We need a free-standing gas cooker for families who cook on bottled gas: five burners on top and a gas oven below. Kitchens are small. The cooker stands in a 750 mm gap between units, and its top, leaving out the burners and pan supports, should be within 10 mm of their 850 mm worktops. With the oven shut, nothing may stand more than 670 mm out from the wall. The open oven may take up to 450 mm of floor in front of the body. Two people carry it upstairs, so I want 30 kg at most. We expect to make 100,000 a year.

Four 22 cm pans and a 28 cm pot must fit on top together. I want at least 9 kW up there, with 2.5 kW or more under the big pot, and at least 2.3 kW in the oven. Spills should wipe off a flat top in one go. The oven needs 75 litres or more and must hold a 7 kg roast with the shelf pulled halfway out. The door has to stay open by itself. Somebody will lean on it, so 200 N at its far edge mustn't tip the cooker or break anything. All burners light without matches, and the oven's gas must shut off if its flame dies. The wall behind may warm by 65 K at most.

Gas comes at 2.75 kPa through a 10 mm hose. The mains is 127 or 220 V, with a 10 A plug to NBR 14136. An installer with a drill sets each cooker up. We're a sheet-metal and enamelling works, so press tools are fine at this volume. The final line has only hand-held tools, though, and nobody there can adjust burners one by one.

# The design

**What the kitchen and the cook ask for**

The 750 mm gap sets the width. I make the top 720 mm wide, which leaves 15 mm a side. Between floor and worktop I must stack feet, air inlet, oven burner, oven, and the gas parts of the top.

The hardest load is the person on the door. The far edge of the open door is 380 mm from its pivot, so 200 N gives 76 N m. That moment has to pass through the hinges and must not lift the back of the cooker. The roast puts 70 N on a shelf that hangs out over the door.

**Fitting five pans on 720 mm**

Three burners behind two is the obvious layout. If the 280 mm pot stands between two 220 mm pans, they already measure 720 mm and touch. If it stands in the row of two, all five fit, but the big pot is then within about 30 mm of the front edge. I put the big burner in the middle and four at the corners, 472 mm apart across and 240 mm apart in depth. The corner pans then clear each other by 20 mm. The middle is 265 mm from each corner burner, which leaves 15 mm round the big pot.

**A top that wipes flat**

A flat sheet of 0.5 mm steel would save nearly 4 kg against 6 mm glass. By E·t³ it is also some 580 times easier to bend, so it would need ribs or wells, and those hold fat. I choose toughened glass.

No metal may be clamped against the glass. Each burner has a die-cast aluminium cup under it and a steel collar above, with a silicone seal on each face. The collar seats on the cup's posts, which pass through the 84 mm hole, so the posts set the squeeze and the screws cannot crush the glass. At its edge the glass is bonded to a pressed frame with 1 mm of silicone. Crowns, caps and wire pan supports lift off for wiping.

**Gas without adjustment**

Nobody can tune burners on the line, so the jets are fixed and there is no air shutter. This ties the cooker to one gas. At 2.75 kPa the gas leaves a jet at about 50 m/s. With a discharge factor of 0.9 and 108 MJ/m³, that gives 4.9 kW per mm² of bore. Bores of 0.65, 0.72 and 0.85 mm give 1.6, 2.0 and 2.8 kW, and the oven's 0.82 mm gives 2.6 kW.

Six bought taps are clamped on one 16 mm steel manifold, and 6 mm aluminium tubes run to the jets. The oven tap has a thermocouple-held safety valve. One mains spark generator serves all six electrodes.

**Oven heat, kept off the wall**

The cavity is 618 × 306 × 445 mm, about 84 litres. That leaves 48 mm a side inside the body for glass wool and hinges. The burner lies in a pan under a pierced floor, with a spreader plate above the flame. A bright shield below keeps the heat from the wiring on the base.

Burnt gas at about 250 °C could leave straight through the rear panel, but it would then strike the wall 30 mm away. Instead, a hood and flue box lead it into a 200 × 15 mm duct, open at the top behind the glass. Two wall stays keep the 30 mm gap.

**A door that shuts itself and stays open**

A side-hung door of this width would swing about 700 mm into the room. A drop-down door reaches only 375 mm, so I hinge it at the bottom.

Each hinge has a fixed arm and a slotted link, pinned to the door 55 mm above the pivot. A spring pulls the link's tail. Its 2 mm wire, 18 mm mean diameter and 62 coils give 0.387 N/mm. Stretched 125 mm with the door shut, it pulls 48 N, and two springs at 55 mm give 5.3 N m on the gasket. At the handle, 345 mm up, that is a pull of about 15 N.

Fully open, I estimate 8.1 N m from the door's weight against 7.2 N m from the springs, so the door stays down. The end of each link's slot stops it at 85 degrees.

With 200 N on the edge, each link's line passes 32 mm from the pivot, so each link carries about 1.2 kN. Arms, links and door brackets are therefore 2 mm S355 steel.

**The shelf**

The side wires run on pressed runners, and rear hooks under the runners stop the shelf from tipping. Drawn 198 mm out, two cross wires stand 212 and 46 mm ahead of the runner's straight part. With the roast's weight spread evenly, 11.7 N each per side makes 3.0 N m, or 184 MPa in 5.5 mm wire of S355. All of it on the front wire makes 7.4 N m, which would be 454 MPa in that wire, above the 355 MPa yield. Side and cross wires are therefore 7 mm (33.7 mm³), for 0.3 kg more, and 7.4 N m makes 220 MPa in the sides. To clear walls and runners with the thicker wire, the shelf is 604 mm between its side wires and its hooks reach 29.4 mm down.

**How the pieces are made**

- Sides, front panels, door liner and cavity are pressed from 0.4 or 0.5 mm drawing steel. This asks for generous radii, sloped embosses and holes pierced after forming.
- Cavity parts are spot-welded first and enamelled afterwards. Rivet holes in enamelled sheet are 3.6 mm instead of 3.3, because enamel closes them by about 0.2 mm.
- Front, burner and base rails, hood, duct and shield are stamped and bent from galvanised coil. Zinc lasts only to about 200 °C, so the hood, at 250 °C, must become aluminised steel. Many pilot holes have drawn collars to give tapping screws more thread.
- Cups, crowns and venturi are aluminium die castings with draft. Only the cups are then drilled and tapped.
- Knobs, feet and handle are injection-moulded. Seals and gasket are moulded silicone.
- Pan supports and shelf are bent wire, resistance-welded.

Glass, taps, jets, tube nuts, electrics, wool, adhesive and most fasteners are bought.

**Order on the line**

1. Weld and enamel the cavity with front frame, rails and flue, then rivet on the hood.
2. Fit the oven burner, floor, gasket, shield and wool.
3. Fit the hinges, which come riveted from the press shop, then the sides, base, lower panel and feet.
4. Screw in the manifold with its taps. Fit cups and tubes, and test for leaks.
5. Fit control panel, knobs, glass top, rear panel and collars.
6. Lay on crowns and caps. Pack the door, shelf and pan supports apart, with two pins for the hinges.

**Check against the brief**

- 750 mm gap: met, 720 mm.
- Surface near 850 mm: met, glass at 847 mm.
- 670 mm from the wall: met, 605 mm from wall to handle.
- 450 mm of floor: met, 375 mm.
- 30 kg: missed, 35 kg. Glass alone is 8.3 kg, and hood, duct, shield and spreader add more. The door, shelf and pan supports, about 5.5 kg, are packed apart and go upstairs on their own, which leaves about 29.5 kg, to be weighed. The installer then hangs the door, and two 3 mm pins in the pack, not in the model yet, hold its hinges open until then. The miss stays open until the buyer agrees to that split.
- Five pans together: met, with gaps of about 15 mm or more.
- Power: about 10 kW on top, 2.8 kW in the middle and 2.6 kW in the oven by calculation; to be tested.
- Flat top: met only between the burners. The supports lift off first, and the five low collars and their electrodes stay on, so one wipe isn't enough; the buyer has yet to be asked if that will do.
- 75 litres: met, about 84.
- 7 kg roast: shown only for cold steel. Even with all its weight on the front wire, the sides reach 220 MPa, and 70 N × 604 mm / 4 makes 314 MPa in the front wire, against 355. Runners, welds and wires are to be tested hot, when the steel is weaker. At 250 °C S355 yields below about 300 MPa, so the front wire must be thicker.
- Door stays open: by 0.9 N m on my estimate, a thin margin; to be tested. If the door rises, the springs must be softer.
- 200 N on the door: without its stays I expect the cooker to tip at about 170 N, so they must be screwed to the wall. Hinge strength needs a proof load: the links' joggles also bend. Without the liner's help the door brackets reach 265 MPa (100 N × 325 mm on 123 mm³). S235 would yield at that, so they are S355 too. Leaning on one corner could load one bracket alone: 530 MPa, above the 355 MPa yield. The liner's share and the joggles must be worked out first, and the brackets or links thickened if they would yield.
- Lighting and flame failure: provided; to be tested.
- Wall within 65 K: I estimate 55 K; to be tested.
- Hose: met for size and room. The tail fits a 10 mm hose and points down into the 30 mm gap at the wall. Sideways it would end 15 mm from the next unit, too little for the hose to bend. An upright slot lets the rear panel pass over the tail. How hot the hose gets there has to be measured.
- Mains and plug: met with bought parts.
- Installer with a drill: reach not shown. The wall holes sit 8 mm above the glass, so the stays may have to be taller.
- 100,000 a year, hand tools, no burner adjustment: met by the processes and fixed jets.

Some points remain. Below the gasket's ends the shut door stands 6.5 mm off the frame, and some oven gas leaks there. The gasket must run lower if that overheats the handle. The shelf can be put in back to front. Its hooks then can't keep it from tipping a hot roast out, so its front ends are turned down 25 mm and strike the runners if they go in first. If somebody lifts them over the runners, the shelf slants toward the cook and can still tip, until the ends drop in behind. That hazard is unsolved: the runners need a stop that bars a reversed shelf. Taking the door off needs a pin through each link and four screws undone. At each rear foot, the screw pulls the base rail's inner ear down 0.5 mm onto the base.

I can't release the cooker until all the open points above are settled and it has passed the tests named.

design.py (build123d, millimetres) builds the pieces and their assembly, and ends with product, the parts list, where each made piece names the folder of its shop programs. Its other words: bodies: what moves as one, the first standing still; joins: how the copies of a body hold; joints: a tree, each at 0 in the pose drawn; after: joints that move first; lifts_off: kept on by its weight, or free to be pulled out; stops: copies that meet at the end of a range; loops: pins that close a linkage; springs: their two ends; cables: drawn only; order: each copy with the way it comes from, and how far; show: about six seconds of the product at work; along: threaded on before the wire is fixed; carries: the load of its use; yearly: how many are made in a year; spec: the ratings, loads, sizes and flows of such a product; turn: leaves its place by turning. Part 1 of 4:

FILE: design.py
import math
from functools import cache

from build123d import *


# Body: x across from the middle, y back from the sides' front flanges, z up from the floor
HALF, DEPTH, FOOT_H, TOP = 358, 518, 95, 837
T, ROOF_T, REAR_T, BASE_T, RAIL_T, FRONT_RAIL_T, BASE_RAIL_T = 0.5, 0.4, 0.4, 0.5, 0.6, 0.8, 1.2  # sheet gauges
BEND_R, SEAM = 1, 0.2  # SEAM: the gap where a front panel meets a side
SIDE_LIP, SIDE_LEDGE = 16, 30  # upright and level flanges of a side
LIP_X = HALF - SIDE_LIP / 2
FLOOR_Z = FOOT_H + BASE_T
CLEAR, PILOT, RIVET_HOLE, ENAMEL_HOLE = 4, 2.8, 3.3, 3.6  # for 3.5 tapping screws and 3.2 blind rivets; enamel closes a hole by 0.2
CLEAR_4, PILOT_4 = 4.5, 3.3  # for M4 and 4.2 tapping screws
FRAME_RIVET_Z = (343, 706)
DRAWN_H = 0.9  # collars drawn round pilot holes
RAIL_RIVET_Z, REAR_SCREW_Z, NUT_T = (770, 820), (160, 808), 0.4
REAR_Y = DEPTH + NUT_T  # the rear panel lies on the spring nuts
SIDE_BORDER, SIDE_SUNK, SIDE_R = 60, 2, 2  # a sunk field stiffens each side
BASE_LIP, BASE_BACK, BASE_RAIL_H = 12.5, 45, 20
REAR_Z = 124  # lower edge of the rear panel
FOOT_W, FOOT_D, FOOT_TAPER, FOOT_SPLAY, FOOT_WALL = 112, 45, 16, 8, 2
LEDGE_X, FOOT_SEAT = 343, 3.5
FOOT_HOLES = [(LEDGE_X, 7), (LEDGE_X, 23), (280, 14)]  # a triangle, so that a foot can't fold either way
WALL_GAP, STAY_T, STAY_W, STAY_Z = 30, 2, 14, 855  # brackets that tie the range to the wall

# Front panels
PANEL_Y, PANEL_Z, PANEL_CHAMFER, PANEL_FLANGE = -10, 750, (8, 16), 20
PANEL_SCREW_X, PANEL_SCREW_Y = 278, 11
EAR_X, EAR_Y, EAR_W = -245, 29, 14  # the control panel's earth stud
KNOB_Z, KNOB_PITCH, KNOB_Y, BUTTON_X = 802, 110, -14, -322
KNOB_X = [(k - 2.5) * KNOB_PITCH for k in range(6)]
OVEN_KNOB = 3
KNOB_D, KNOB_SKIRT, KNOB_H, GRIP, KNOB_WALL, KNOB_HUB = 46, 6, 26, (20, 40, 6.5), 2, 9
LOWER_Y, LOWER_TOP, LOWER_ARCH, LOWER_GROOVE = -8, 351, (247, 108), (177, 207, 6.5)
LOWER_TAB_X, LOWER_TAB_W, LOWER_FLANGE = 200, 20, 22
FRAME_Y, FRAME_Z, FRAME_WALL_X = 23, (335, 749), 337
FRAME_BEAD, FRAME_GROOVE = (554, 10, 733), (8, 8, 465)  # length, width, height; from the mouth, width, lower end
HINGE_SLOT = (320, 331, 357, 443)

# Oven
MOUTH_W, MOUTH_H, MOUTH_Z, MOUTH_R, OVEN_D = 618, 306, 538, 18, 445
WALL_X, WALL_H = MOUTH_W / 2 + 2 * T, MOUTH_H + 4 * T  # outside of the cavity
OVEN_LO, OVEN_HI, BACK_Y = MOUTH_Z - WALL_H / 2, MOUTH_Z + WALL_H / 2, FRAME_Y + OVEN_D
MOUTH_FLANGE, MOUTH_LIP, BACK_FLANGE, WALL_FLANGE = 16, 2, 12, 35
WALL_L = OVEN_D + BACK_FLANGE - 3
WALL_Y = BACK_Y + BACK_FLANGE - WALL_L / 2
JOGGLE = (WALL_X - WALL_FLANGE - 4, WALL_X - WALL_FLANGE - 0.5)  # roof and pan step in here, onto the flanges of frame and back
WALL_PANEL = (380, 230, 526, 3)  # length, height, middle, depth
RUNNER_Z, RUNNER_L, RUNNER_W, RUNNER_H, RUNNER_DRAFT = (444, 508), 360, 26, 9, 35
STOP_R, STOP_H = 9, 4.5  # the shelf's stop, under the middle of each runner
VENT_PITCH, VENT, VENT_Z, RUNNER_HOLE = 122, (30, 11), 677.5, 4
TONGUE, TONGUE_GAP, TONGUE_Z, TONGUE_BEND, LUG_X, LUG_Z = (97, 78, 25), 3, 535, 20, 211, 398
PAN_W, PAN_Y, PAN_DEEP, PAN_FLANGE_X = 510, (50, 445), 58, 292
PAN_Z = OVEN_LO - PAN_DEEP
PLATE_W, PLATE_Y, PLATE_RISE = 548, (40, 467), 3
SPREADER, SPREADER_Y, SPREADER_T, SPREADER_DROP = (150, 210), 240, 0.8, 8
HOOD_T, HOOD_X, HOOD_Y, HOOD_Z = 0.4, 332, (108, BACK_Y + BACK_FLANGE + SEAM), (660, 708)
FLUE_W, FLUE_Z = 130, (515, HOOD_Z[1] - HOOD_T)
DUCT_T, DUCT_W, DUCT_D, DUCT_FLANGE, DUCT_Z, DUCT_RIVET_Z = 0.4, 200, 15, 16, 620, (640, 808)
SHIELD_T, SHIELD_X, SHIELD_Y, SHIELD_Z, SHIELD_SCREW = 0.3, 296, (32, 470), 304, (309, 170)
WOOL = 20
GASKET_W, GASKET_H, GASKET_BEAD, GASKET_GAP, GASKET_END, GASKET_RIVET_Z = 5, 7.6, 6.5, 3, 553, 539
GASKET_UNDER = [(-5, GASKET_H - 0.5), (-2.1, 3.8), (-2, 0)]  # underside of its lip, which the door lays over until it meets the bead
GASKET_X, GASKET_Z = MOUTH_W / 2 + GASKET_GAP + GASKET_W / 2, MOUTH_Z + MOUTH_H / 2 + GASKET_GAP + GASKET_W / 2
GASKET_PEGS = [(x, GASKET_Z) for x in (-280, -95, 95, 280)] + [(s * GASKET_X, 660) for s in (-1, 1)]
SHELF_CROSS, SHELF_WIRE, SHELF_THIN, SHELF_Z, SHELF_PITCH, SHELF_Y, SHELF_STEP = 7, 7, 3, 460, 73.5, 238, 166
SET_DOWN = 0.04  # crossing wires sink into each other in the weld
SHELF_HOOK, HOOK_BEND = (20, 46, 29.4), 9  # inward, back and down: it runs under the runner, so that the shelf cannot tip, and meets the stop
SHELF_X, SHELF_BEND, SHELF_SIDE_L, SHELF_THIN_L = 302, 10, 2 * SHELF_STEP + 20, 2 * SHELF_STEP + 6
SHELF_TIP = 25  # the front ends are turned down, to strike the runners if the shelf is put in back to front
RUNNER_ROOT_X = WALL_X - T - WALL_PANEL[3]
SHELF_SIDE_Z = RUNNER_Z[0] - (RUNNER_ROOT_X - SHELF_X) * math.tan(math.radians(RUNNER_DRAFT)) + SHELF_WIRE / 2 / math.cos(math.radians(RUNNER_DRAFT))
HOOK_Y = SHELF_Y + SHELF_SIDE_L / 2 + SHELF_HOOK[1]
SHELF_OUT, SHELF_TILT = 198.5, 5  # it comes out as far as the stop, and past it once its front is lifted so many degrees

# Oven burner
HOLDER_HEX, HOLDER_COLLAR, HOLDER_SPIGOT, HOLDER_SHANK, HOLDER_THREAD, HOLDER_RELIEF, SPIGOT_D = 24, 5, 7, 16, 16, 2.5, 18.8
BURNER_FLOAT = 2  # between the venturi's legs and the holder's collar: the hot burner grows along the spigot
VENTURI_Y, VENTURI_LEG, VENTURI_RIM, VENTURI_L, THROAT_D, THROAT_AT = PAN_Y[1] - T - HOLDER_COLLAR - BURNER_FLOAT, 22, 3, 85, 14.5, 31
BURNER_D, BURNER_WALL, BURNER_Z, BURNER_Y, BURNER_FLAT = 25, 1, 352, (62, VENTURI_Y - VENTURI_LEG - VENTURI_RIM), 20
PORT_D, PORT_PITCH, PORTS, PORT_FIRST, PORT_ANGLE = 2.5, 10, 22, 60, 60
BRIDGE_D, BRIDGE_ANGLES = 1.5, range(-40, 41, 20)  # small ports that carry the flame over from the spark to the thermocouple's row
DECK_Z, DECK_Y, DECK_T, DECK_SCREW = BURNER_Z - BURNER_D / 2, (60, 138), 1, (44, 100)
BURNER_SCREW_Y, PROBE_Y, PROBE_X, SPARK_X = BURNER_Y[0] + BURNER_FLAT / 2, BURNER_Y[0] + PORT_FIRST, -18.5, 19

# Door: measured from the pivot, as if shut
PIVOT_Y, PIVOT_Z, OPEN = 6, 366, 85
DOOR_HALF, LINER_W, LINER_Z, PANE_T = 10, 662, (-10, 378), 3
OUTER_PANE_W, OUTER_PANE_Z = 712, (8, 381)
INNER_PANE, INNER_PANE_Z, PANE_LAP, PANE_RECESS = (560, 240), 172, 10, 2.8
CLIP_T, CLIP_FREE, PANE_CLIP_Z = 0.8, 6, [INNER_PANE_Z + s * (INNER_PANE[1] / 2 + 14) for s in (1, -1)]
DOOR_SLOT, DOOR_SLOT_PITCH, DOOR_NOTCH_X = (32, 7.5), 55, 301
HANDLE_Z, HANDLE_HALF, HANDLE_H, HANDLE_OUT, HANDLE_BAR, HANDLE_FOOT, HANDLE_SCREW_X, HANDLE_WALL = 345, 345, 22, 48, 12, 30, 321, 3.8
PAD_T, PANE_HOLE, NUT_HEAD = 1, 11, 0.5
UPRIGHT_T, UPRIGHT_X, UPRIGHT_L, UPRIGHT_MID, DOOR_BOND = 0.6, (287, 299.5, 320), 310, 175, 2  # DOOR_BOND: thickness of the pane's silicone
LINER_BEAD = (600, 8, 350)  # length, width, height

# Hinges
HINGE_T, HINGE_X, PLAY, LINK_PIN = 2, 322, 0.15, 55  # HINGE_X: outer face of the door bracket
BRACKET_W, BRACKET_END, BRACKET_MID, BRACKET_SCREWS = 20, 7, 130, [(309, 15), (309, 95)]
SHOULDER_D, TAIL_D = 6, 4
GUIDE, SPRING_HOOK = (42, 424), (478, 475)  # near shut the springs pull nearly along the links, with 5 N m; fully open, the door's weight beats them
LINK_W, LINK_L, LINK_JOGGLE, LINK_CRANK, LINK_LOCK = 14, 192, (11, 17), (166, 179), (74, 9.5)
ARM_SCREWS = [(44, 402), (80, 402)]
OVEN_RAIL_T, OVEN_RAIL_H, OVEN_RAIL_SCREW = 1.5, 36, (307, 368)
SPRING_D, SPRING_WIRE, SPRING_COILS, SPRING_FREE, SPRING_EYE = 20, 2, 62, 158, 4.2
LINK_AT = Vector(PIVOT_Y - LINK_PIN * math.sin(math.radians(OPEN)), PIVOT_Z + LINK_PIN * math.cos(math.radians(OPEN)))
LINK_WAY = (Vector(GUIDE) - LINK_AT).normalized()
LINK_SLOT = (math.dist(GUIDE, (PIVOT_Y, PIVOT_Z + LINK_PIN)) - 3, (Vector(GUIDE) - LINK_AT).length)
LINK_EYE = LINK_AT + LINK_WAY * LINK_L
ARM_X = HINGE_X + PLAY + HINGE_T / 2
SPRING_X = 334  # outside the wool
SPRING_L = (Vector(SPRING_HOOK) - LINK_EYE).length

# Cooktop
GLASS_W, GLASS_Y, GLASS_T, GLASS_Z, GLASS_HOLE = 720, (-11, 521), 6, 841, 84
GLASS_TOP, TOP_BOND = GLASS_Z + GLASS_T, 1  # TOP_BOND: thickness of the silicone under the glass
TOP_SCREW_X, TOP_SCREW_Z = 200, TOP - SIDE_LIP / 2
BURNER_X, BURNER_ROW = 236, 120
ROW_Y = [DEPTH / 2 + k * BURNER_ROW for k in (-1, 0, 1)]
BURNERS = [(-BURNER_X, ROW_Y[0]), (BURNER_X, ROW_Y[0]), (0, ROW_Y[1]), (-BURNER_X, ROW_Y[2]), (BURNER_X, ROW_Y[2])]
BURNER_KNOB = [0, 5, 2, 1, 4]  # the knob that serves each burner
RAIL_Z, RAIL_W, RAIL_RIVET_X = TOP - T, 78, 334
CUP_D, CUP_DEEP, CUP_FLANGE, CUP_RIM, CUP_SCREW_R, CUP_PORT_Y, JET_Z = 42, 28, 2.5, 48, 28, 20, -21
SEAL_T, SEAL_BEAD, COLLAR_D, COLLAR_T, NECK_R, NECK_H = 1.6, 0.8, 98, 1.2, 21, 3
SMALL_HOLE, LARGE_HOLE, KEY_AT, KEY_D, KEY_L = 33, 27, (-20, -20), 4.4, 6  # a small crown's fins stand on the large collar's neck, the large crown's peg on a small collar
COLLAR_Z = GLASS_TOP + SEAL_T + SEAL_BEAD / 2  # the glass lies between two seals, whose beads are squeezed by half
CUP_NECK, CUP_PORT_Z = COLLAR_Z - RAIL_Z, KNOB_Z - RAIL_Z
ELECTRODE_R, ELECTRODE_ANGLE, ELECTRODE_D, ELECTRODE_TIP = 35, 45, 5, 21
ELECTRODE_AT = (ELECTRODE_R * math.cos(math.radians(ELECTRODE_ANGLE)), ELECTRODE_R * math.sin(math.radians(ELECTRODE_ANGLE)))
CROWN_Z, CROWN_H, CROWN_SKIRT, SMALL_CROWN, LARGE_CROWN, CAP_T, CAP_BEAD = COLLAR_Z + COLLAR_T, 17, 8, 53, 62, 1, 2
SUPPORT_WIRE, SUPPORT_H, RING_R, SUPPORT_BEND = 4, 35, COLLAR_D / 2 + 3, 5
SMALL_SUPPORT, LARGE_SUPPORT = (67, 57, 28, 24), (91, 79, 28, 30)  # foot, knee, half the straight, its offset

# Gas
MANIFOLD_D, MANIFOLD_WALL, MANIFOLD_R, MANIFOLD_Y, MANIFOLD_DROP = 16, 1.5, 32, 30, 24
MANIFOLD_Z = KNOB_Z - MANIFOLD_DROP
MANIFOLD_X, MANIFOLD_END, MANIFOLD_HOLE = (-305, 330), DEPTH + 4, 8
MANIFOLD_PATH = [(MANIFOLD_X[0], MANIFOLD_Y, MANIFOLD_Z), (MANIFOLD_X[1], MANIFOLD_Y, MANIFOLD_Z), (MANIFOLD_X[1], MANIFOLD_END, MANIFOLD_Z)]
ELBOW_OUT, TAIL_L = 10, 30
HANGER_X, HANGER_T, HANGER_W, HANGER_SCREW_Z = 220, 2, 18, 802
TAP_FRONT, TAP_BACK, TAP_EAR, TAP_PUSH, TAP_TURN = 22, 30, 17, 3, 210
STRAP_T, STRAP_FLANK, STRAP_EAR = 2, 75, 1
SPINDLE_D, SPINDLE_FLAT, SPINDLE_OUT = 6, 4.6, 47  # the standard D-spindle of gas taps
KNOB_SEAT, KNOB_LEAD, KNOB_CLIP_T = KNOB_Y + KNOB_HUB - MANIFOLD_Y + SPINDLE_OUT, 4, 0.3
TUBE_D, TUBE_WALL, TUBE_R, TUBE_TURN, TUBE_BACK, TUBE_SIDE = 6, 1, 13.5, 52, 507, 120
PORT_THREAD, PORT_DRILL, PORT_DEEP, PORT_TAPPED, GAS_WAY = 10, 9, 10.5, 9, 4  # standard M10x1 olive port for 6 mm tube
OLIVE_D, CONE_ANGLE, SOCKET_D, TUBE_SEAT, NUT_IN = 8, 60, 6.1, 15, 5.5
DRILL_POINT = math.tan(math.radians(31))
CONE_TOP = PORT_DEEP + (PORT_DRILL - OLIVE_D) / 2 * DRILL_POINT
CONE_TIP = CONE_TOP + OLIVE_D / 2 / math.tan(math.radians(CONE_ANGLE / 2))
CONE_END = CONE_TIP - SOCKET_D / 2 / math.tan(math.radians(CONE_ANGLE / 2))
JET_THREAD, JET_DRILL, JET_TAPPED, JET_DEEP = 6, 5.3, 6, 15  # M6x0.75 seat of a standard jet
TAP_OUT_Y, HOLDER_Y = MANIFOLD_Y + TAP_BACK, PAN_Y[1] - T

# Electrics on the base
GENERATOR_AT, GENERATOR_EAR, STRIP_AT, EARTH_AT = (-230, 440), 52, (-110, 455), (-60, 420)
GLAND_AT, PLUG_AT, CORD_END = (STRIP_AT[0], DEPTH - 16), (0, DEPTH + 12, 8.5), FOOT_H + 14  # the cord leaves downward, bends under the base and runs along the wall
GENERATOR_FOOT, STRIP_FOOT = 3, 2.5

UP = (Align.CENTER, Align.CENTER, Align.MIN)
DOWN = (Align.CENTER, Align.CENTER, Align.MAX)
X, Y, Z = Vector(1, 0, 0), Vector(0, 1, 0), Vector(0, 0, 1)
SIDES = (1, -1)


def facing(point, way):
    """A place whose z axis points the given way."""
    return Location(Plane(point, z_dir=way))


def holes(d, places, reach=4):
    with Locations(*places):
        Cylinder(d / 2, 2 * reach, mode=Mode.SUBTRACT)


def drawn_holes(places, depth, t, d=PILOT, high=DRAWN_H):
    """Pilot holes with a collar, in a sheet that lies `depth` under these screws' heads."""
    with Locations(*[place * Pos(0, 0, -depth) for place in places]):
        Cylinder((d + t) / 2, t + high, align=DOWN)
        Cylinder(d / 2, 2 * (t + high), mode=Mode.SUBTRACT)


def strip(t, *points, r=BEND_R):
    """Section of a bent sheet, from the corners of its middle line."""
    with BuildSketch() as section:
        with BuildLine():
            FilletPolyline(*points, radius=r + t / 2)
        trace(line_width=t)
    return section.sketch.clean()


def rod(points, d, r, wall=0):
    """Bent wire or tube, from the corners of its centre line."""
    with BuildPart() as bent:
        with BuildLine() as way:
            FilletPolyline(*points, radius=r)
        with BuildSketch(Plane(points[0], z_dir=Vector(points[1]) - Vector(points[0]))):
            Circle(d / 2)
            if wall:
                Circle(d / 2 - wall, mode=Mode.SUBTRACT)
        sweep(path=way.wire())
    return bent.part


def turned(*profile):
    """A round body about z, from its (radius, z) corners."""
    with BuildPart() as body:
        with BuildSketch(Plane.XZ):
            Polygon(*profile, align=None)
        revolve(axis=Axis.Z)
    return body.part


def skin(form, t=T):
    """The sheet that a press lays just inside a form, open at the form's back."""
    with BuildPart() as sheet:
        add(form)
        offset(amount=-t, openings=sheet.faces().sort_by(Axis.Z)[0])
    return sheet.part


def level(edges, *heights):
    """Those of the edges that lie flat at these heights."""
    return [e for e in edges if any(math.hypot((e @ 0).Z - z, (e @ 0.5).Z - z) < 1e-4 for z in heights)]


def joggled_plate(half, length, top):
    """Form of a sheet about the cavity's middle, whose field lies one wall thickness under its two edges."""
    inner, outer = JOGGLE
    with BuildPart() as form:
        with BuildSketch(Plane.XZ.offset(-WALL_Y)) as section:
            Polygon((-half, -5), (half, -5), (half, top), (outer, top), (inner, top - T), (-inner, top - T), (-outer, top), (-half, top), align=None)
            fillet(section.vertices().filter_by_position(Axis.X, -outer - 1, outer + 1), 4)
        extrude(amount=length / 2, both=True)
    return form.part


def gas_port(deep):
    """The room of an M10x1 tube port, down from z = 0: thread, cone for the olive, socket for the tube's end, gas way."""
    seat = TUBE_SEAT + (SOCKET_D - GAS_WAY) / 2 * DRILL_POINT
    return turned((0, 1), (PORT_THREAD / 2, 1), (PORT_THREAD / 2, -PORT_TAPPED), (PORT_DRILL / 2, -PORT_TAPPED), (PORT_DRILL / 2, -PORT_DEEP), (OLIVE_D / 2, -CONE_TOP),
                  (SOCKET_D / 2, -CONE_END), (SOCKET_D / 2, -TUBE_SEAT), (GAS_WAY / 2, -seat), (GAS_WAY / 2, -deep), (0, -deep - GAS_WAY / 2 * DRILL_POINT))


def jet_seat(deep):
    """The room of a tapped seat for a jet, down from z = 0."""
    return turned((0, 1), (JET_THREAD / 2, 1), (JET_THREAD / 2, -JET_TAPPED), (JET_DRILL / 2, -JET_TAPPED), (JET_DRILL / 2, -deep), (0, -deep - JET_DRILL / 2 * DRILL_POINT))


# Screws and rivets: each stands on the face under its head
FRAME_RIVETS = [facing((s * LIP_X, 0, z), -Y) for s in SIDES for z in FRAME_RIVET_Z]
GASKET_RIVETS = [facing((s * GASKET_X, FRAME_Y - 1, GASKET_RIVET_Z), -Y) for s in SIDES]
HOOD_RIVETS = [Pos(s * 200, HOOD_Y[0] - 8, OVEN_HI - T + ROOF_T + HOOD_T) for s in SIDES]
DUCT_RIVETS = [facing((s * (DUCT_W + DUCT_FLANGE) / 2, REAR_Y + REAR_T + DUCT_T, z), Y) for s in SIDES for z in DUCT_RIVET_Z]
RAIL_RIVETS = [facing((s * LIP_X, -FRONT_RAIL_T, z), -Y) for s in SIDES for z in RAIL_RIVET_Z]
HANGER_SCREWS = [facing((s * HANGER_X, -FRONT_RAIL_T, HANGER_SCREW_Z), -Y) for s in SIDES]
PANEL_SCREWS = [facing((s * PANEL_SCREW_X, PANEL_SCREW_Y, z), way) for z, way in ((PANEL_Z, -Z), (TOP, Z)) for s in SIDES]
BURNER_RIVETS = [Pos(s * RAIL_RIVET_X, y, TOP) for y in ROW_Y for s in SIDES]
BASE_RIVETS = [facing((s * LEDGE_X, DEPTH / 2 + k * 150, FOOT_H), -Z) for s in SIDES for k in SIDES]
CUP_SCREWS = [facing((x, y + s * CUP_SCREW_R, RAIL_Z - RAIL_T), -Z) for x, y in BURNERS for s in SIDES]
SHIELD_SCREWS = [facing((s * SHIELD_SCREW[0], WALL_Y + k * SHIELD_SCREW[1], OVEN_LO - T - OVEN_RAIL_T - SHIELD_T), -Z) for s in SIDES for k in SIDES]

CLIP_NUTS = [*[Location(Plane((s * LIP_X, DEPTH, z), x_dir=-s * X, z_dir=Y)) for s in SIDES for z in REAR_SCREW_Z],
             *[Location(Plane((s * TOP_SCREW_X, DEPTH, z), x_dir=edge, z_dir=Y)) for z, edge in ((FOOT_H + BASE_BACK - SIDE_LIP / 2, Z), (TOP_SCREW_Z, -Z)) for s in SIDES]]
STAY_SCREWS = [clip * Pos(0, 0, NUT_T + REAR_T + STAY_T) for clip in CLIP_NUTS[1:4:2]]
REAR_SCREWS = [*[CLIP_NUTS[k] * Pos(0, 0, NUT_T + REAR_T) for k in (0, 2, 4, 5, 6, 7)],
               *[facing((x, REAR_Y + REAR_T, z), Y) for x, z in [*[(s * OVEN_RAIL_SCREW[0], OVEN_RAIL_SCREW[1]) for s in SIDES], (MANIFOLD_X[1], HANGER_SCREW_Z)]]]
FOOT_SCREWS = [facing((s * x, DEPTH / 2 + end * (DEPTH / 2 - y), FOOT_H - FOOT_SEAT), -Z) for s in SIDES for end in SIDES for x, y in FOOT_HOLES]

GENERATOR_SCREWS = [facing((GENERATOR_AT[0] + s * GENERATOR_EAR, GENERATOR_AT[1], FLOOR_Z + GENERATOR_FOOT), Z) for s in SIDES]
STRIP_SCREWS = [facing((STRIP_AT[0] + s * 5, STRIP_AT[1], FLOOR_Z + STRIP_FOOT), Z) for s in SIDES]
DECK_SCREWS = [facing((s * DECK_SCREW[0], DECK_SCREW[1], PAN_Z - T), -Z) for s in SIDES]
BURNER_SCREW = facing((0, BURNER_SCREW_Y, DECK_Z + 2 * BURNER_WALL), Z)


# ---- Body

@cache
def side_panel_form():
    """x runs along the depth from its middle, y up, z out of the range."""
    with BuildPart() as form:
        with Locations((0, (FLOOR_Z + TOP) / 2)):
            Box(DEPTH, TOP - FLOOR_Z, SIDE_LEDGE + 2, align=DOWN)
        fillet([e for e in form.edges() if e.center().Z > -SIDE_LEDGE], SIDE_R)
        with BuildSketch():
            with Locations((0, (FLOOR_Z + TOP) / 2)):
                RectangleRounded(DEPTH - 2 * SIDE_BORDER, TOP - FLOOR_Z - 2 * SIDE_BORDER, 25)
        extrude(amount=-SIDE_SUNK, taper=60, mode=Mode.SUBTRACT)
        fillet(level(form.edges(Select.LAST), 0, -SIDE_SUNK), 4)
    return form.part


def make_side_panel():
    with BuildPart() as side:
        add(skin(side_panel_form()))
        split(bisect_by=Plane.XY.offset(-SIDE_LEDGE))
        with Locations((0, (FLOOR_Z + TOP) / 2)):
            with GridLocations(DEPTH, TOP - FLOOR_Z, 2, 2):
                Box(2 * SIDE_R + 2, 2 * SIDE_R + 2, 3 * SIDE_LEDGE, mode=Mode.SUBTRACT)  # corner reliefs
            with Locations((0, 0, -SIDE_LIP)):
                Box(DEPTH + 2, TOP - FLOOR_Z - 2 * SIDE_R, SIDE_LEDGE, align=DOWN, mode=Mode.SUBTRACT)
        holes(RIVET_HOLE, [facing((s * DEPTH / 2, z, LIP_X - HALF), X) for s in SIDES for z in FRAME_RIVET_Z + RAIL_RIVET_Z])
        holes(CLEAR_4, [facing((s * DEPTH / 2, z, LIP_X - HALF), X) for s in SIDES for z in REAR_SCREW_Z])
        holes(RIVET_HOLE, [facing((y - DEPTH / 2, TOP, RAIL_RIVET_X - HALF), Y) for y in ROW_Y])
        holes(RIVET_HOLE, [facing((p.position.Y - DEPTH / 2, FLOOR_Z, LEDGE_X - HALF), Y) for p in BASE_RIVETS[:2]])
        holes(CLEAR_4, [facing((s * (DEPTH / 2 - y), FLOOR_Z, x - HALF), Y) for s in SIDES for x, y in FOOT_HOLES[:2]])
    return side.part


def make_base():
    z, front, back = FOOT_H + BASE_T / 2, BASE_T / 2, DEPTH - BASE_T / 2
    root = BEND_R + BASE_T + 1
    with BuildPart() as base:
        with Locations((0, DEPTH / 2, z)):
            Box(2 * HALF - 4, DEPTH - 2 * root, BASE_T)
        for half, y, inward, high in ((LOWER_ARCH[0] - 10, front, 10, BASE_LIP), (HALF - SIDE_LIP - 2, back, -10, BASE_BACK)):
            with BuildSketch(Plane.YZ):
                add(strip(BASE_T, (y + inward, z), (y, z), (y, FOOT_H + high)))
            extrude(amount=half, both=True)
        with BuildSketch(Plane.XY.offset(z)):
            with Locations((0, 200)), GridLocations(120, 60, 4, 4):
                SlotOverall(90, 7)  # combustion air
        extrude(amount=1, both=True, mode=Mode.SUBTRACT)
        holes(CLEAR_4, [*FOOT_SCREWS, *CLIP_NUTS[4:6], (*EARTH_AT, z)], 5)
        holes(RIVET_HOLE, BASE_RIVETS)
        holes(CLEAR, GENERATOR_SCREWS)
        holes(2.4, STRIP_SCREWS)
        holes(12.2, [(*GLAND_AT, z)])
    return base.part


def make_base_rail():
    """An angle on a side's ledge, from foot to foot, that takes their screws; y runs from its middle."""
    t, length, (ear_x, ear_y), middle = BASE_RAIL_T, DEPTH - 4, FOOT_HOLES[2], Pos(0, -DEPTH / 2)
    x, z = HALF - 2.5 - t / 2, FLOOR_Z + T + t / 2
    with BuildPart() as rail:
        with BuildSketch(Plane.XZ):
            add(strip(t, (ear_x - 9, z), (x, z), (x, z + BASE_RAIL_H), r=t))
        extrude(amount=length / 2, both=True)
        with BuildSketch(Plane.XY.offset(z)):
            with Locations((HALF - SIDE_LEDGE, 0)):
                RectangleRounded(100, DEPTH - 2 * ear_y - 24, 12, align=(Align.MAX, Align.CENTER))
        extrude(amount=t, both=True, mode=Mode.SUBTRACT)
        drawn_holes([middle * p for p in FOOT_SCREWS[:6]], FOOT_SEAT + BASE_T + T, t, PILOT_4)
        holes(RIVET_HOLE + 0.1, [middle * p for p in BASE_RIVETS[:2]])
    return rail.part


def make_rear_panel():
    with BuildPart() as rear:
        with BuildSketch(Plane.XZ.offset(-REAR_Y)):
            with Locations((0, (REAR_Z + TOP) / 2)):
                RectangleRounded(2 * HALF - 2, TOP - REAR_Z, 3)
            with Locations((0, HOOD_Z[1] - 43)), GridLocations(0, 13, 1, 6):
                SlotOverall(FLUE_W - 20, 7, mode=Mode.SUBTRACT)  # flue outlet
            with Locations((0, 250), (0, 292)), GridLocations(120, 14, 5, 3):
                SlotOverall(100, 7, mode=Mode.SUBTRACT)  # air for the oven
            with Locations((0, 760)), GridLocations(480, 14, 2, 5):
                SlotOverall(100, 7, mode=Mode.SUBTRACT)  # air for the taps and cups, well aside from the flue
            with Locations((MANIFOLD_X[1], MANIFOLD_Z - (TAIL_L - 5) / 2)):
                SlotCenterToCenter(TAIL_L - 5, MANIFOLD_D + 2, rotation=90, mode=Mode.SUBTRACT)  # passes over the hose tail
        extrude(amount=-REAR_T)
        holes(CLEAR_4, REAR_SCREWS + STAY_SCREWS)
        holes(RIVET_HOLE, DUCT_RIVETS)
    return rear.part


def make_wall_stay():
    """Screwed to the wall just above the glass: it keeps the range from tipping, and leaves room for hose and flue gas."""
    t, low = STAY_T, REAR_SCREW_Z[1]
    with BuildPart() as stay:
        with BuildSketch(Plane.YZ):
            add(strip(t, (t / 2, low - 7), (t / 2, low + 12), (WALL_GAP - t / 2, low + 12), (WALL_GAP - t / 2, STAY_Z + 7), r=t))
        extrude(amount=STAY_W / 2, both=True)
        holes(CLEAR, [facing((0, 0, low), Y)])
        holes(5.5, [facing((0, WALL_GAP, STAY_Z), Y)])  # for a 5 mm screw in a wall plug
    return stay.part


def make_front_rail():
    t = FRONT_RAIL_T
    lo, hi = PANEL_Z + T + t / 2, TOP - T - t / 2
    with BuildPart() as rail:
        with BuildSketch(Plane.YZ):
            add(strip(t, (PANEL_FLANGE, lo), (-t / 2, lo), (-t / 2, hi), (PANEL_FLANGE, hi)))
        extrude(amount=HALF - SIDE_LEDGE - 2, both=True)
        with Locations((0, -t / 2, (lo + hi) / 2)):
            Box(2 * HALF - 5, t, hi - lo - 2 * (BEND_R + t / 2) - 4)
        holes(13, [facing((x, 0, KNOB_Z), Y) for x in KNOB_X])
        holes(26, [facing((BUTTON_X, 0, KNOB_Z), Y)])
        holes(RIVET_HOLE, RAIL_RIVETS)
        holes(CLEAR, HANGER_SCREWS)
        drawn_holes(PANEL_SCREWS, T, t)
    return rail.part


# The pressed front panels lie with x across, y up and z toward the cook

@cache
def control_panel_form():
    back, (deep, high) = -EAR_Y - EAR_W / 2 - 2, PANEL_CHAMFER
    with BuildPart() as form:
        with BuildSketch(Plane.YZ):
            Polygon((PANEL_Z, back), (TOP, back), (TOP, -PANEL_Y), (PANEL_Z + high, -PANEL_Y), (PANEL_Z, -PANEL_Y - deep), align=None)
        extrude(amount=HALF, both=True)
        fillet([e for e in form.edges() if e not in level(form.edges(), back)], 4)
    return form.part


def make_control_panel():
    with BuildPart() as panel:
        add(skin(control_panel_form()))
        with BuildSketch(Plane.XZ.offset(-TOP - 1)):  # the flanges pass between the sides
            with Locations((0, SEAM)):
                Rectangle(2 * HALF + 2, 20, align=(Align.CENTER, Align.MIN))
            Rectangle(2 * (HALF - SIDE_LEDGE - 2), 2 * PANEL_FLANGE)
        extrude(amount=100, mode=Mode.INTERSECT)
        with BuildSketch(Plane.XZ.offset(-TOP)):
            with Locations((EAR_X, 3 - EAR_Y)):
                RectangleRounded(EAR_W, EAR_W + 6, 3)
            with Locations((EAR_X, -EAR_Y)):
                Circle(CLEAR_4 / 2, mode=Mode.SUBTRACT)
        extrude(amount=T)
        holes(14, [(x, KNOB_Z, -PANEL_Y) for x in KNOB_X])
        holes(16.2, [(BUTTON_X, KNOB_Z, -PANEL_Y)])
        holes(CLEAR, [FRONT.inverse() * p for p in PANEL_SCREWS])
    return panel.part


@cache
def lower_panel_form():
    (arch_x, arch_z), (lo, hi, deep), face, back = LOWER_ARCH, LOWER_GROOVE, -LOWER_Y, -FRAME_Y - 8
    with BuildPart() as form:
        with BuildSketch(Plane.XY.offset(back)) as outline:
            Polygon((-HALF, FLOOR_Z), (-arch_x, FLOOR_Z), (7 - arch_x, arch_z), (arch_x - 7, arch_z), (arch_x, FLOOR_Z), (HALF, FLOOR_Z), (HALF, LOWER_TOP), (-HALF, LOWER_TOP), align=None)
            fillet(outline.vertices(), 5)
        extrude(amount=face - back)
        with BuildSketch(Plane.YZ) as groove:
            Polygon((lo - 20, face), (lo, face), (lo + 6, face - deep), (hi - 6, face - deep), (hi, face), (hi + 20, face), (hi + 20, face + 5), (lo - 20, face + 5), align=None)
            fillet(groove.vertices().filter_by_position(Axis.X, lo, hi), 4.5)
        extrude(amount=HALF + 1, both=True, mode=Mode.SUBTRACT)
        fillet(form.faces().sort_by(Axis.Y)[-1].edges().sort_by(Axis.Z)[-1], 3)  # runs on all round
    return form.part


def make_lower_panel():
    with BuildPart() as panel:
        add(skin(lower_panel_form()))
        with BuildSketch(Plane.XZ.offset(-LOWER_TOP - 1)):
            with Locations((0, SEAM)):
                Rectangle(2 * HALF + 2, 20, align=(Align.CENTER, Align.MIN))
            Rectangle(2 * (HALF - SIDE_LEDGE - 2), 2 * LOWER_FLANGE)
            with Locations(*[(s * LOWER_TAB_X, 0) for s in SIDES]):
                Rectangle(LOWER_TAB_W, 2 * (FRAME_Y + 6))  # tabs that enter the front frame
        extrude(amount=300, mode=Mode.INTERSECT)
        holes(CLEAR_4, [FRONT.inverse() * p for p in FOOT_SCREWS[5::6]], 5)
    return panel.part


@cache
def front_frame_form():
    face, back, (gap, wide, end), (x0, x1, z0, z1) = -FRAME_Y, -FRAME_Y - MOUTH_FLANGE - 6, FRAME_GROOVE, HINGE_SLOT
    with BuildPart() as form:
        with BuildSketch(Plane.XZ.offset(10 - FRAME_Z[0])) as hat:
            Polygon((-HALF - 9, back), (HALF + 9, back), (HALF + 9, -T), (FRAME_WALL_X + 2, -T), (FRAME_WALL_X, face), (-FRAME_WALL_X, face), (-FRAME_WALL_X - 2, -T), (-HALF - 9, -T), align=None)
            fillet(hat.vertices().filter_by_position(Axis.X, -HALF, HALF), 2.5)
        extrude(amount=FRAME_Z[0] - FRAME_Z[1] - 20)
        with BuildSketch(Plane.XY.offset(face)):
            with Locations((0, MOUTH_Z)):
                RectangleRounded(MOUTH_W, MOUTH_H, MOUTH_R)
        extrude(amount=T - MOUTH_FLANGE, mode=Mode.SUBTRACT)
        fillet(level(form.edges(Select.LAST), face), 2.5)
        fillet(level(form.edges(), face + T - MOUTH_FLANGE), 1.2)
        with BuildSketch(Plane.XY.offset(face)) as groove:
            with Locations((0, MOUTH_Z)):
                RectangleRounded(MOUTH_W + 2 * (gap + wide), MOUTH_H + 2 * (gap + wide), MOUTH_R + gap + wide)
                RectangleRounded(MOUTH_W + 2 * gap, MOUTH_H + 2 * gap, MOUTH_R + gap, mode=Mode.SUBTRACT)
            Rectangle(2 * HALF, 2 * end, mode=Mode.SUBTRACT)
            fillet(groove.vertices().group_by(Axis.Y)[0], 3.5)
            with Locations((0, FRAME_BEAD[2])):
                SlotOverall(*FRAME_BEAD[:2])
        extrude(amount=-1.5, taper=45, mode=Mode.SUBTRACT)
        fillet(level(form.edges(Select.LAST), face, face - 1.5), 1.5)
        with BuildSketch(Plane.XY.offset(face)):
            with Locations(*[(s * (x0 + x1) / 2, (z0 + z1) / 2) for s in SIDES]):
                RectangleRounded(x1 - x0 + 5.5, z1 - z0 + 9, 4.5)  # raised rims of the hinge slots
        extrude(amount=1, taper=60)
        fillet(level(form.edges(Select.LAST), face, face + 1), 1.5)
    return form.part


def make_front_frame():
    x0, x1, z0, z1 = HINGE_SLOT
    with BuildPart() as frame:
        add(skin(front_frame_form()))
        with BuildSketch(Plane.XY.offset(1)):
            with Locations((0, sum(FRAME_Z) / 2)):
                Rectangle(2 * HALF - 5, FRAME_Z[1] - FRAME_Z[0])
            with Locations((0, MOUTH_Z)):
                RectangleRounded(MOUTH_W - 2 * MOUTH_LIP, MOUTH_H - 2 * MOUTH_LIP, MOUTH_R - MOUTH_LIP, mode=Mode.SUBTRACT)
            with Locations(*[(s * (x0 + x1) / 2, (z0 + z1) / 2) for s in SIDES]):
                RectangleRounded(x1 - x0, z1 - z0, 1.5, mode=Mode.SUBTRACT)
            with Locations(*[(s * LOWER_TAB_X, LOWER_TOP - T - 0.3) for s in SIDES]):
                RectangleRounded(LOWER_TAB_W + 1, 1.8, 0.5, mode=Mode.SUBTRACT)
            with Locations(*[(s * LIP_X, FRAME_RIVET_Z[1]) for s in SIDES]):
                SlotOverall(ENAMEL_HOLE + 1.5, ENAMEL_HOLE, rotation=90, mode=Mode.SUBTRACT)
        extrude(amount=-FRAME_Y - MOUTH_FLANGE - 1, mode=Mode.INTERSECT)
        holes(ENAMEL_HOLE, [FRONT.inverse() * p for p in FRAME_RIVETS[::2] + GASKET_RIVETS])
        holes(3, [(*p, -FRAME_Y) for p in GASKET_PEGS])
    return frame.part


def foot_outline(inset, drop):
    """Plan of a foot, `drop` below its top: the outer front corner is the origin, x runs inward."""
    lean, inner = inset + drop * math.tan(math.radians(1)), FOOT_W - inset - FOOT_TAPER * drop / FOOT_H
    with BuildSketch() as plan:
        Polygon((lean, lean), (inner, lean), (inner + FOOT_SPLAY, FOOT_D - lean), (lean, FOOT_D - lean), align=None)
        fillet(plan.vertices(), 5 - inset)
    return Pos(0, 0, FOOT_H - drop) * plan.face()


def make_left_foot():
    towers, seat = [(HALF - x, y - LOWER_Y) for x, y in FOOT_HOLES], FOOT_H - FOOT_SEAT
    with BuildPart() as foot:
        loft([foot_outline(0, FOOT_H), foot_outline(0, 0)])
        fillet(level(foot.edges(), 0), 2)
        loft([foot_outline(FOOT_WALL, FOOT_H - FOOT_WALL), foot_outline(FOOT_WALL, 0)], mode=Mode.SUBTRACT)
        with BuildSketch(Plane.XY.offset(1)):
            with Locations(*[(x, FOOT_D / 2) for x, y in towers[1:]]):
                Rectangle(1.9, FOOT_D - 5)  # ribs
        extrude(amount=30, taper=0.6)
        with Locations(*towers):  # towers, up which the screws are driven from below
            add(turned((0, 1), (7.2, 1), (6.1, FOOT_H), (0, FOOT_H)))
            add(turned((0, 0), (5.7, 0), (4.6, seat), (CLEAR_4 / 2 + 0.1, seat), (CLEAR_4 / 2, FOOT_H), (0, FOOT_H)), mode=Mode.SUBTRACT)
    return foot.part


def make_right_foot():
    return mirror(make_left_foot(), Plane.YZ)


def d_seat(more):
    """The tap's standard 6 mm D-spindle where it lies in the knob, so much larger all round."""
    with BuildPart() as seat:
        with BuildSketch(Plane.XY.offset(KNOB_LEAD - KNOB_HUB)):
            Circle(SPINDLE_D / 2 + more)
            with Locations((0, SPINDLE_FLAT + more)):
                Rectangle(2 * SPINDLE_D, SPINDLE_D, mode=Mode.SUBTRACT)
        extrude(amount=KNOB_SEAT - KNOB_LEAD)
    return seat.part


def make_knob():
    """z runs toward the cook from the skirt's rim."""
    (w, h, r), wall = GRIP, KNOB_WALL
    with BuildPart() as knob:
        add(turned((0, 0), (KNOB_D / 2, 0), (KNOB_D / 2, 1.5), (KNOB_D / 2 - 1.5, KNOB_SKIRT), (0, KNOB_SKIRT)))
        fillet(level(knob.edges(), KNOB_SKIRT), 1)
        with BuildSketch(Plane.XY.offset(KNOB_SKIRT)):
            RectangleRounded(w, h, r)
        extrude(amount=KNOB_H - KNOB_SKIRT, taper=2)
        fillet(level(knob.edges(), KNOB_H), 1.5)
        Cone(KNOB_D / 2 - wall, KNOB_D / 2 - wall - 1, KNOB_SKIRT - wall, align=UP, mode=Mode.SUBTRACT)
        with BuildSketch(Plane.XY.offset(KNOB_SKIRT - wall)):
            RectangleRounded(w - 2 * wall, h - 2 * wall, r - wall)
        extrude(amount=KNOB_H - KNOB_SKIRT, taper=2, mode=Mode.SUBTRACT)
        add(turned((0, -KNOB_HUB), (5.2, -KNOB_HUB), (5.55, KNOB_H - wall), (0, KNOB_H - wall)))
        add(d_seat(KNOB_CLIP_T), mode=Mode.SUBTRACT)
        with Locations((0, 0, -KNOB_HUB)):
            Cone(3.7, 3.5, KNOB_LEAD, align=UP, mode=Mode.SUBTRACT)
        with BuildSketch(Plane.XY.offset(KNOB_SEAT - KNOB_HUB)):  # the hub is cored beyond the spindle's shoulder
            with Locations((0, (SPINDLE_FLAT - SPINDLE_D) / 2)):
                Circle(SPINDLE_FLAT / 2)
        extrude(amount=KNOB_HUB + KNOB_H - wall - KNOB_SEAT, taper=1, mode=Mode.SUBTRACT)
        with BuildSketch(Plane.XY.offset(KNOB_H)):  # diamond grip, and the pointer's notch
            with Locations(*[(2 * i, 3 * j) for i in range(-3, 4) for j in range(-5, 6) if (i + j) % 2 and abs(i) + abs(j) < 7.5 and not (j > 2 and abs(i) < 2)]):
                Polygon((1.4, 0), (0, 2.1), (-1.4, 0), (0, -2.1), align=None)
            with Locations((0, 13)):
                SlotOverall(7, 1.8, rotation=90)
        extrude(amount=-0.4, mode=Mode.SUBTRACT)
    return knob.part


# ---- Oven cavity

@cache
def oven_wall_form():
    """x runs along the depth from its middle, y up, z out of the oven."""
    length, high, middle, deep = WALL_PANEL
    wide = RUNNER_W - 2 * T / math.cos(math.radians(RUNNER_DRAFT)) + 2 * T * math.tan(math.radians(RUNNER_DRAFT))
    with BuildPart() as form:
        with BuildSketch(Plane.YZ) as section:
            with Locations((MOUTH_Z, 0)):
                Rectangle(WALL_H, WALL_FLANGE + 3, align=(Align.CENTER, Align.MAX))
            fillet(section.vertices().group_by(Axis.Y)[-1], MOUTH_R + 2 * T)
        extrude(amount=WALL_L / 2 + 10, both=True)
        with BuildSketch():
            with Locations((0, middle)):
                RectangleRounded(length + 12, high + 12, 14)
        extrude(amount=-deep, taper=50, mode=Mode.SUBTRACT)
        with BuildSketch(Plane.XY.offset(-deep)) as runners:
            with Locations(*[(0, z - RUNNER_W / 2) for z in RUNNER_Z]):
                SlotOverall(RUNNER_L, wide)
                with Locations((0, STOP_R - STOP_H - wide / 2)):
                    Circle(STOP_R)
            fillet(runners.vertices().filter_by(lambda v: 1 < abs(v.X) < STOP_R), 3)
        extrude(amount=-RUNNER_H, taper=RUNNER_DRAFT, mode=Mode.SUBTRACT)
        fillet(form.faces().sort_by(Axis.Z)[-1].inner_wires().edges() + level(form.edges(), -deep, -deep - RUNNER_H), 3)
    return form.part


def wall_vents():
    """Low on the upper corner, where a punch meets the sheet squarely enough."""
    with BuildSketch() as vents:
        with Locations((0, VENT_Z)), GridLocations(VENT_PITCH, 0, 3, 1):
            RectangleRounded(*VENT, 5)
    return vents.sketch

def runner_holes():
    middle = RUNNER_H / 2
    return [Pos(k * 68, RUNNER_Z[1] - middle * math.tan(math.radians(RUNNER_DRAFT)), -WALL_PANEL[3] - T - middle) * Rot(90 - RUNNER_DRAFT, 0, 0) for k in range(-2, 3)]


def make_oven_wall():
    with BuildPart() as wall:
        add(skin(oven_wall_form()))
        with Locations((0, MOUTH_Z)):
            Box(WALL_L, WALL_H + 2, 2 * WALL_FLANGE, mode=Mode.INTERSECT)
        extrude(wall_vents(), amount=-6, mode=Mode.SUBTRACT)
        holes(RUNNER_HOLE, runner_holes(), 2)
    return wall.part

@cache
def oven_roof_form():
    with BuildPart() as form:
        add(joggled_plate(WALL_X, WALL_L + 20, ROOF_T))
        with BuildSketch(Plane.XY.offset(ROOF_T - T)):
            with Locations((0, WALL_Y)), GridLocations(0, 95, 1, 3):
                SlotOverall(480, 30)  # stiffening beads
        extrude(amount=-2, taper=55, mode=Mode.SUBTRACT)
        fillet(level(form.edges(Select.LAST), ROOF_T - T, ROOF_T - T - 2), 3)
    return form.part


def make_oven_roof():
    with BuildPart() as roof:
        add(skin(oven_roof_form(), ROOF_T))
        with Locations((0, WALL_Y)):
            Box(2 * (WALL_X - MOUTH_R - 2), WALL_L, 8, mode=Mode.INTERSECT)
        holes(ENAMEL_HOLE, [Pos(0, 0, -OVEN_HI) * p for p in HOOD_RIVETS])
    return roof.part


@cache
def oven_back_form():
    with BuildPart() as form:
        with BuildSketch():
            with Locations((0, MOUTH_Z)):
                RectangleRounded(MOUTH_W + 2 * T, MOUTH_H + 2 * T, MOUTH_R + T)
        extrude(amount=-BACK_FLANGE - 2)
        fillet(level(form.edges(), 0), 2.5)
        with BuildSketch():
            with Locations(*[(s * LUG_X, LUG_Z) for s in SIDES]):
                RectangleRounded(34, 18, 7)  # lugs over the floor plate
        extrude(amount=4, taper=45)
        fillet(level(form.edges(Select.LAST), 0, 4), 2)
    return form.part


def tongue_plan(gap=0):
    """The tongue from the front, or its window, so much larger."""
    root, tip, high = TONGUE
    with BuildSketch() as plan:
        Polygon((-root / 2 - gap, TONGUE_Z), (root / 2 + gap, TONGUE_Z), (tip / 2 + gap, TONGUE_Z + high + gap), (-tip / 2 - gap, TONGUE_Z + high + gap), align=None)
        fillet(plan.vertices().group_by(Axis.Y)[-1], 6 + gap)
    return plan.sketch


def tongue_sheet():
    """Section of the back where the tongue is bent into the flue."""
    knee, run = TONGUE_Z + 1, TONGUE[2] + 10
    with BuildPart() as flap:
        with BuildSketch(Plane.YZ):
            add(strip(T, (TONGUE_Z - 1, -T / 2), (knee, -T / 2), (knee + run, -T / 2 - run * math.tan(math.radians(TONGUE_BEND))), r=4 * T))
        extrude(amount=TONGUE[0], both=True)
    return flap.part


def make_oven_back():
    with BuildPart() as back:
        add(skin(oven_back_form()))
        split(bisect_by=Plane.XY.offset(-BACK_FLANGE))
        extrude(tongue_plan(TONGUE_GAP), amount=1, both=True, mode=Mode.SUBTRACT)
        add(tongue_sheet() & extrude(tongue_plan(), amount=-TONGUE[2], mode=Mode.PRIVATE))
    return back.part


@cache
def burner_pan_form():
    """Lies upside down: z runs down from the cavity's underside."""
    with BuildPart() as form:
        add(joggled_plate(PAN_FLANGE_X + 10, WALL_L + 20, T))
        with BuildSketch():
            with Locations((0, sum(PAN_Y) / 2)):
                RectangleRounded(PAN_W, PAN_Y[1] - PAN_Y[0], 50)
        extrude(amount=T + PAN_DEEP)
        fillet(level(form.edges(Select.LAST), 0, T + PAN_DEEP), 5)
    return form.part


def make_burner_pan():
    with BuildPart() as pan:
        add(skin(burner_pan_form()))
        with Locations((0, WALL_Y)):
            Box(2 * PAN_FLANGE_X, WALL_L, 2 * PAN_DEEP + 4, mode=Mode.INTERSECT)
        with BuildSketch(Plane.XY.offset(PAN_DEEP)):
            with Locations((0, 250)), GridLocations(70, 40, 2, 5):
                SlotOverall(45, 9)  # air for the flame
        extrude(amount=1, both=True, mode=Mode.SUBTRACT)
        holes(18, [(-x, PROBE_Y, PAN_DEEP) for x in (PROBE_X, SPARK_X)])
        holes(CLEAR, [PAN.inverse() * p for p in DECK_SCREWS])
        holes(HOLDER_THREAD + 0.4, [facing((0, PAN_Y[1], OVEN_LO - BURNER_Z), Y)])
        holes(16, [facing((s * 26, PAN_Y[1], OVEN_LO - BURNER_Z), Y) for s in SIDES])  # cool air for the venturi
    return pan.part


@cache
def floor_plate_form():
    length = PLATE_Y[1] - PLATE_Y[0]
    with BuildPart() as form:
        with Locations((0, 0, T)):
            Box(PLATE_W + 20, length + 20, 5, align=DOWN)
        with BuildSketch(Plane.XY.offset(T)):
            RectangleRounded(PLATE_W - 16, length - 20, 12)
        extrude(amount=PLATE_RISE, taper=50)
        fillet(level(form.edges(Select.LAST), T, T + PLATE_RISE), 3)
    return form.part


def make_floor_plate():
    with BuildPart() as plate:
        add(skin(floor_plate_form()))
        Box(PLATE_W, PLATE_Y[1] - PLATE_Y[0], 4 * PLATE_RISE, mode=Mode.INTERSECT)
        with BuildSketch():
            with Locations((0, 15)), GridLocations(110, 90, 2, 3):
                SlotOverall(34, 15, rotation=90)
            with Locations((32, -135), (-32, 170)):
                Circle(8.5)  # to see and light the flame
            with Locations((0, -100), (0, 125)), GridLocations(460, 30, 2, 4):
                SlotOverall(34, 14)
        extrude(amount=2 * PLATE_RISE, mode=Mode.SUBTRACT)
    return plate.part


def make_flame_spreader():
    """Hangs under the floor plate by two short tabs, so that it is free to grow; z = 0 is the plate's underside."""
    t, (wide, long) = SPREADER_T, SPREADER
    x, low = wide / 2 + 4, -SPREADER_DROP - t / 2
    with BuildPart() as spreader:
        with BuildSketch(Plane.XZ):
            add(strip(t, (-x - 14, -t / 2), (-x, -t / 2), (-x, low), (x, low), (x, -t / 2), (x + 14, -t / 2)))
        extrude(amount=20, both=True)
        with BuildSketch(Plane.XY.offset(low)):
            RectangleRounded(wide, long, 8)
        extrude(amount=t / 2, both=True)
    return spreader.part


def make_flue():
    """A box behind the tongue, closed by the rear panel; the hood roofs it and opens into it."""
    x, y, (lo, hi), relief = FLUE_W / 2 - T / 2, BACK_Y + 1.5 * T, FLUE_Z, BEND_R + T + 1
    with BuildPart() as flue:
        with BuildSketch(Plane.XY.offset(lo + relief)):
            add(strip(T, (-x, REAR_Y), (-x, y), (x, y), (x, REAR_Y)))
        extrude(amount=hi - lo - relief)
        with BuildSketch(Plane.YZ):
            add(strip(T, (REAR_Y, lo + T / 2), (y, lo + T / 2), (y, lo + 10)))
        extrude(amount=FLUE_W / 2 - relief, both=True)
        with Locations((0, HOOD_Y[1], OVEN_HI - 3.2)):
            Box(FLUE_W + 2, 20, 30, align=(Align.CENTER, Align.MAX, Align.MIN), mode=Mode.SUBTRACT)
        with BuildSketch(Plane.XZ.offset(-y)):
            with Locations((0, TONGUE_Z + TONGUE[2] / 2 + TONGUE_GAP)):
                RectangleRounded(TONGUE[0] + 13, TONGUE[2] + 14, 4)
        extrude(amount=1, both=True, mode=Mode.SUBTRACT)
    return flue.part


def make_flue_duct():
    """Covers the flue's slots in the rear panel, keeps their gas off the wall and lets it out upward behind the glass."""
    t, relief = DUCT_T, 3 * DUCT_T + 0.5
    x, edge, near, far = DUCT_W / 2 - t / 2, DUCT_W / 2 + DUCT_FLANGE, REAR_Y + REAR_T + t / 2, REAR_Y + REAR_T + DUCT_D + t / 2
    with BuildPart() as duct:
        with BuildSketch(Plane.XY.offset(DUCT_Z + relief)):
            add(strip(t, (-edge, near), (-x, near), (-x, far), (x, far), (x, near), (edge, near), r=2 * t))
        extrude(amount=TOP - DUCT_Z - relief)
        with BuildSketch(Plane.YZ):
            add(strip(t, (REAR_Y + REAR_T, DUCT_Z + t / 2), (far, DUCT_Z + t / 2), (far, DUCT_Z + 10), r=2 * t))
        extrude(amount=DUCT_W / 2 - relief, both=True)
        holes(RIVET_HOLE, DUCT_RIVETS)
    return duct.part


def hood_section(more=0):
    (lo, hi), x = HOOD_Z, WALL_X + 0.3
    with BuildSketch() as section:
        Polygon((-x - more, lo), (x + more, lo), (HOOD_X + more, hi), (-HOOD_X - more, hi), align=None)
    return section.sketch


def make_flue_hood():
    """Covers the six side vents and leads their gas over the roof into the flue."""
    t, (front, back), (lo, hi), roof, foot = HOOD_T, HOOD_Y, HOOD_Z, OVEN_HI - T + ROOF_T, JOGGLE[0] - 4
    x, y, top, relief = WALL_X + t / 2, front - t / 2, hi - t / 2, 3 * t + 0.5
    across = strip(t, (-x, lo), (-HOOD_X, top), (HOOD_X, top), (x, lo), r=2 * t)
    with BuildPart() as hood:
        with BuildSketch(Plane.YZ):
            add(strip(t, (y, lo), (y, top), (back + t / 2, top), (back + t / 2, lo), r=2 * t))
        extrude(amount=HOOD_X, both=True)
        extrude(Plane.XZ * hood_section(), amount=-DEPTH, mode=Mode.INTERSECT)
        with Locations((0, 0, hi - relief)), GridLocations(2 * HOOD_X, 0, 2, 1):
            Box(10, 2 * DEPTH, 5, align=UP, mode=Mode.SUBTRACT)  # corner reliefs
        with BuildSketch(Plane.XZ.offset(-front)):  # the front follows the cavity
            with Locations((0, MOUTH_Z)):
                RectangleRounded(2 * WALL_X + 0.4, WALL_H + 1.2, MOUTH_R + 1.5)
            with Locations((0, roof)):
                Rectangle(2 * foot + 4, 6)
        extrude(amount=2, both=True, mode=Mode.SUBTRACT)
        with Locations((0, back, lo)):
            Box(FLUE_W + 1, 2 * relief, 2 * (hi - lo) + 2, mode=Mode.SUBTRACT)
        extrude(Plane.XZ.offset(-front - relief) * across, amount=front - back + 2 * relief)
        with BuildSketch(Plane.XZ.offset(-front - SEAM)):  # below the reliefs the sides close up to front and back
            add(across)
            with Locations((0, hi)):
                Rectangle(2 * HALF, 8, mode=Mode.SUBTRACT)
        extrude(amount=front - back + 2 * SEAM)
        with BuildSketch(Plane.YZ):  # foot, riveted on the roof
            add(strip(t, (front - 14, roof + t / 2), (y, roof + t / 2), (y, roof + 10), r=2 * t))
        extrude(amount=foot, both=True)
        with Locations((0, REAR_Y, top)):
            Box(FLUE_W - 0.2, REAR_Y - back + 5, t, align=(Align.CENTER, Align.MAX, Align.CENTER))
        holes(RIVET_HOLE, HOOD_RIVETS)
    return hood.part
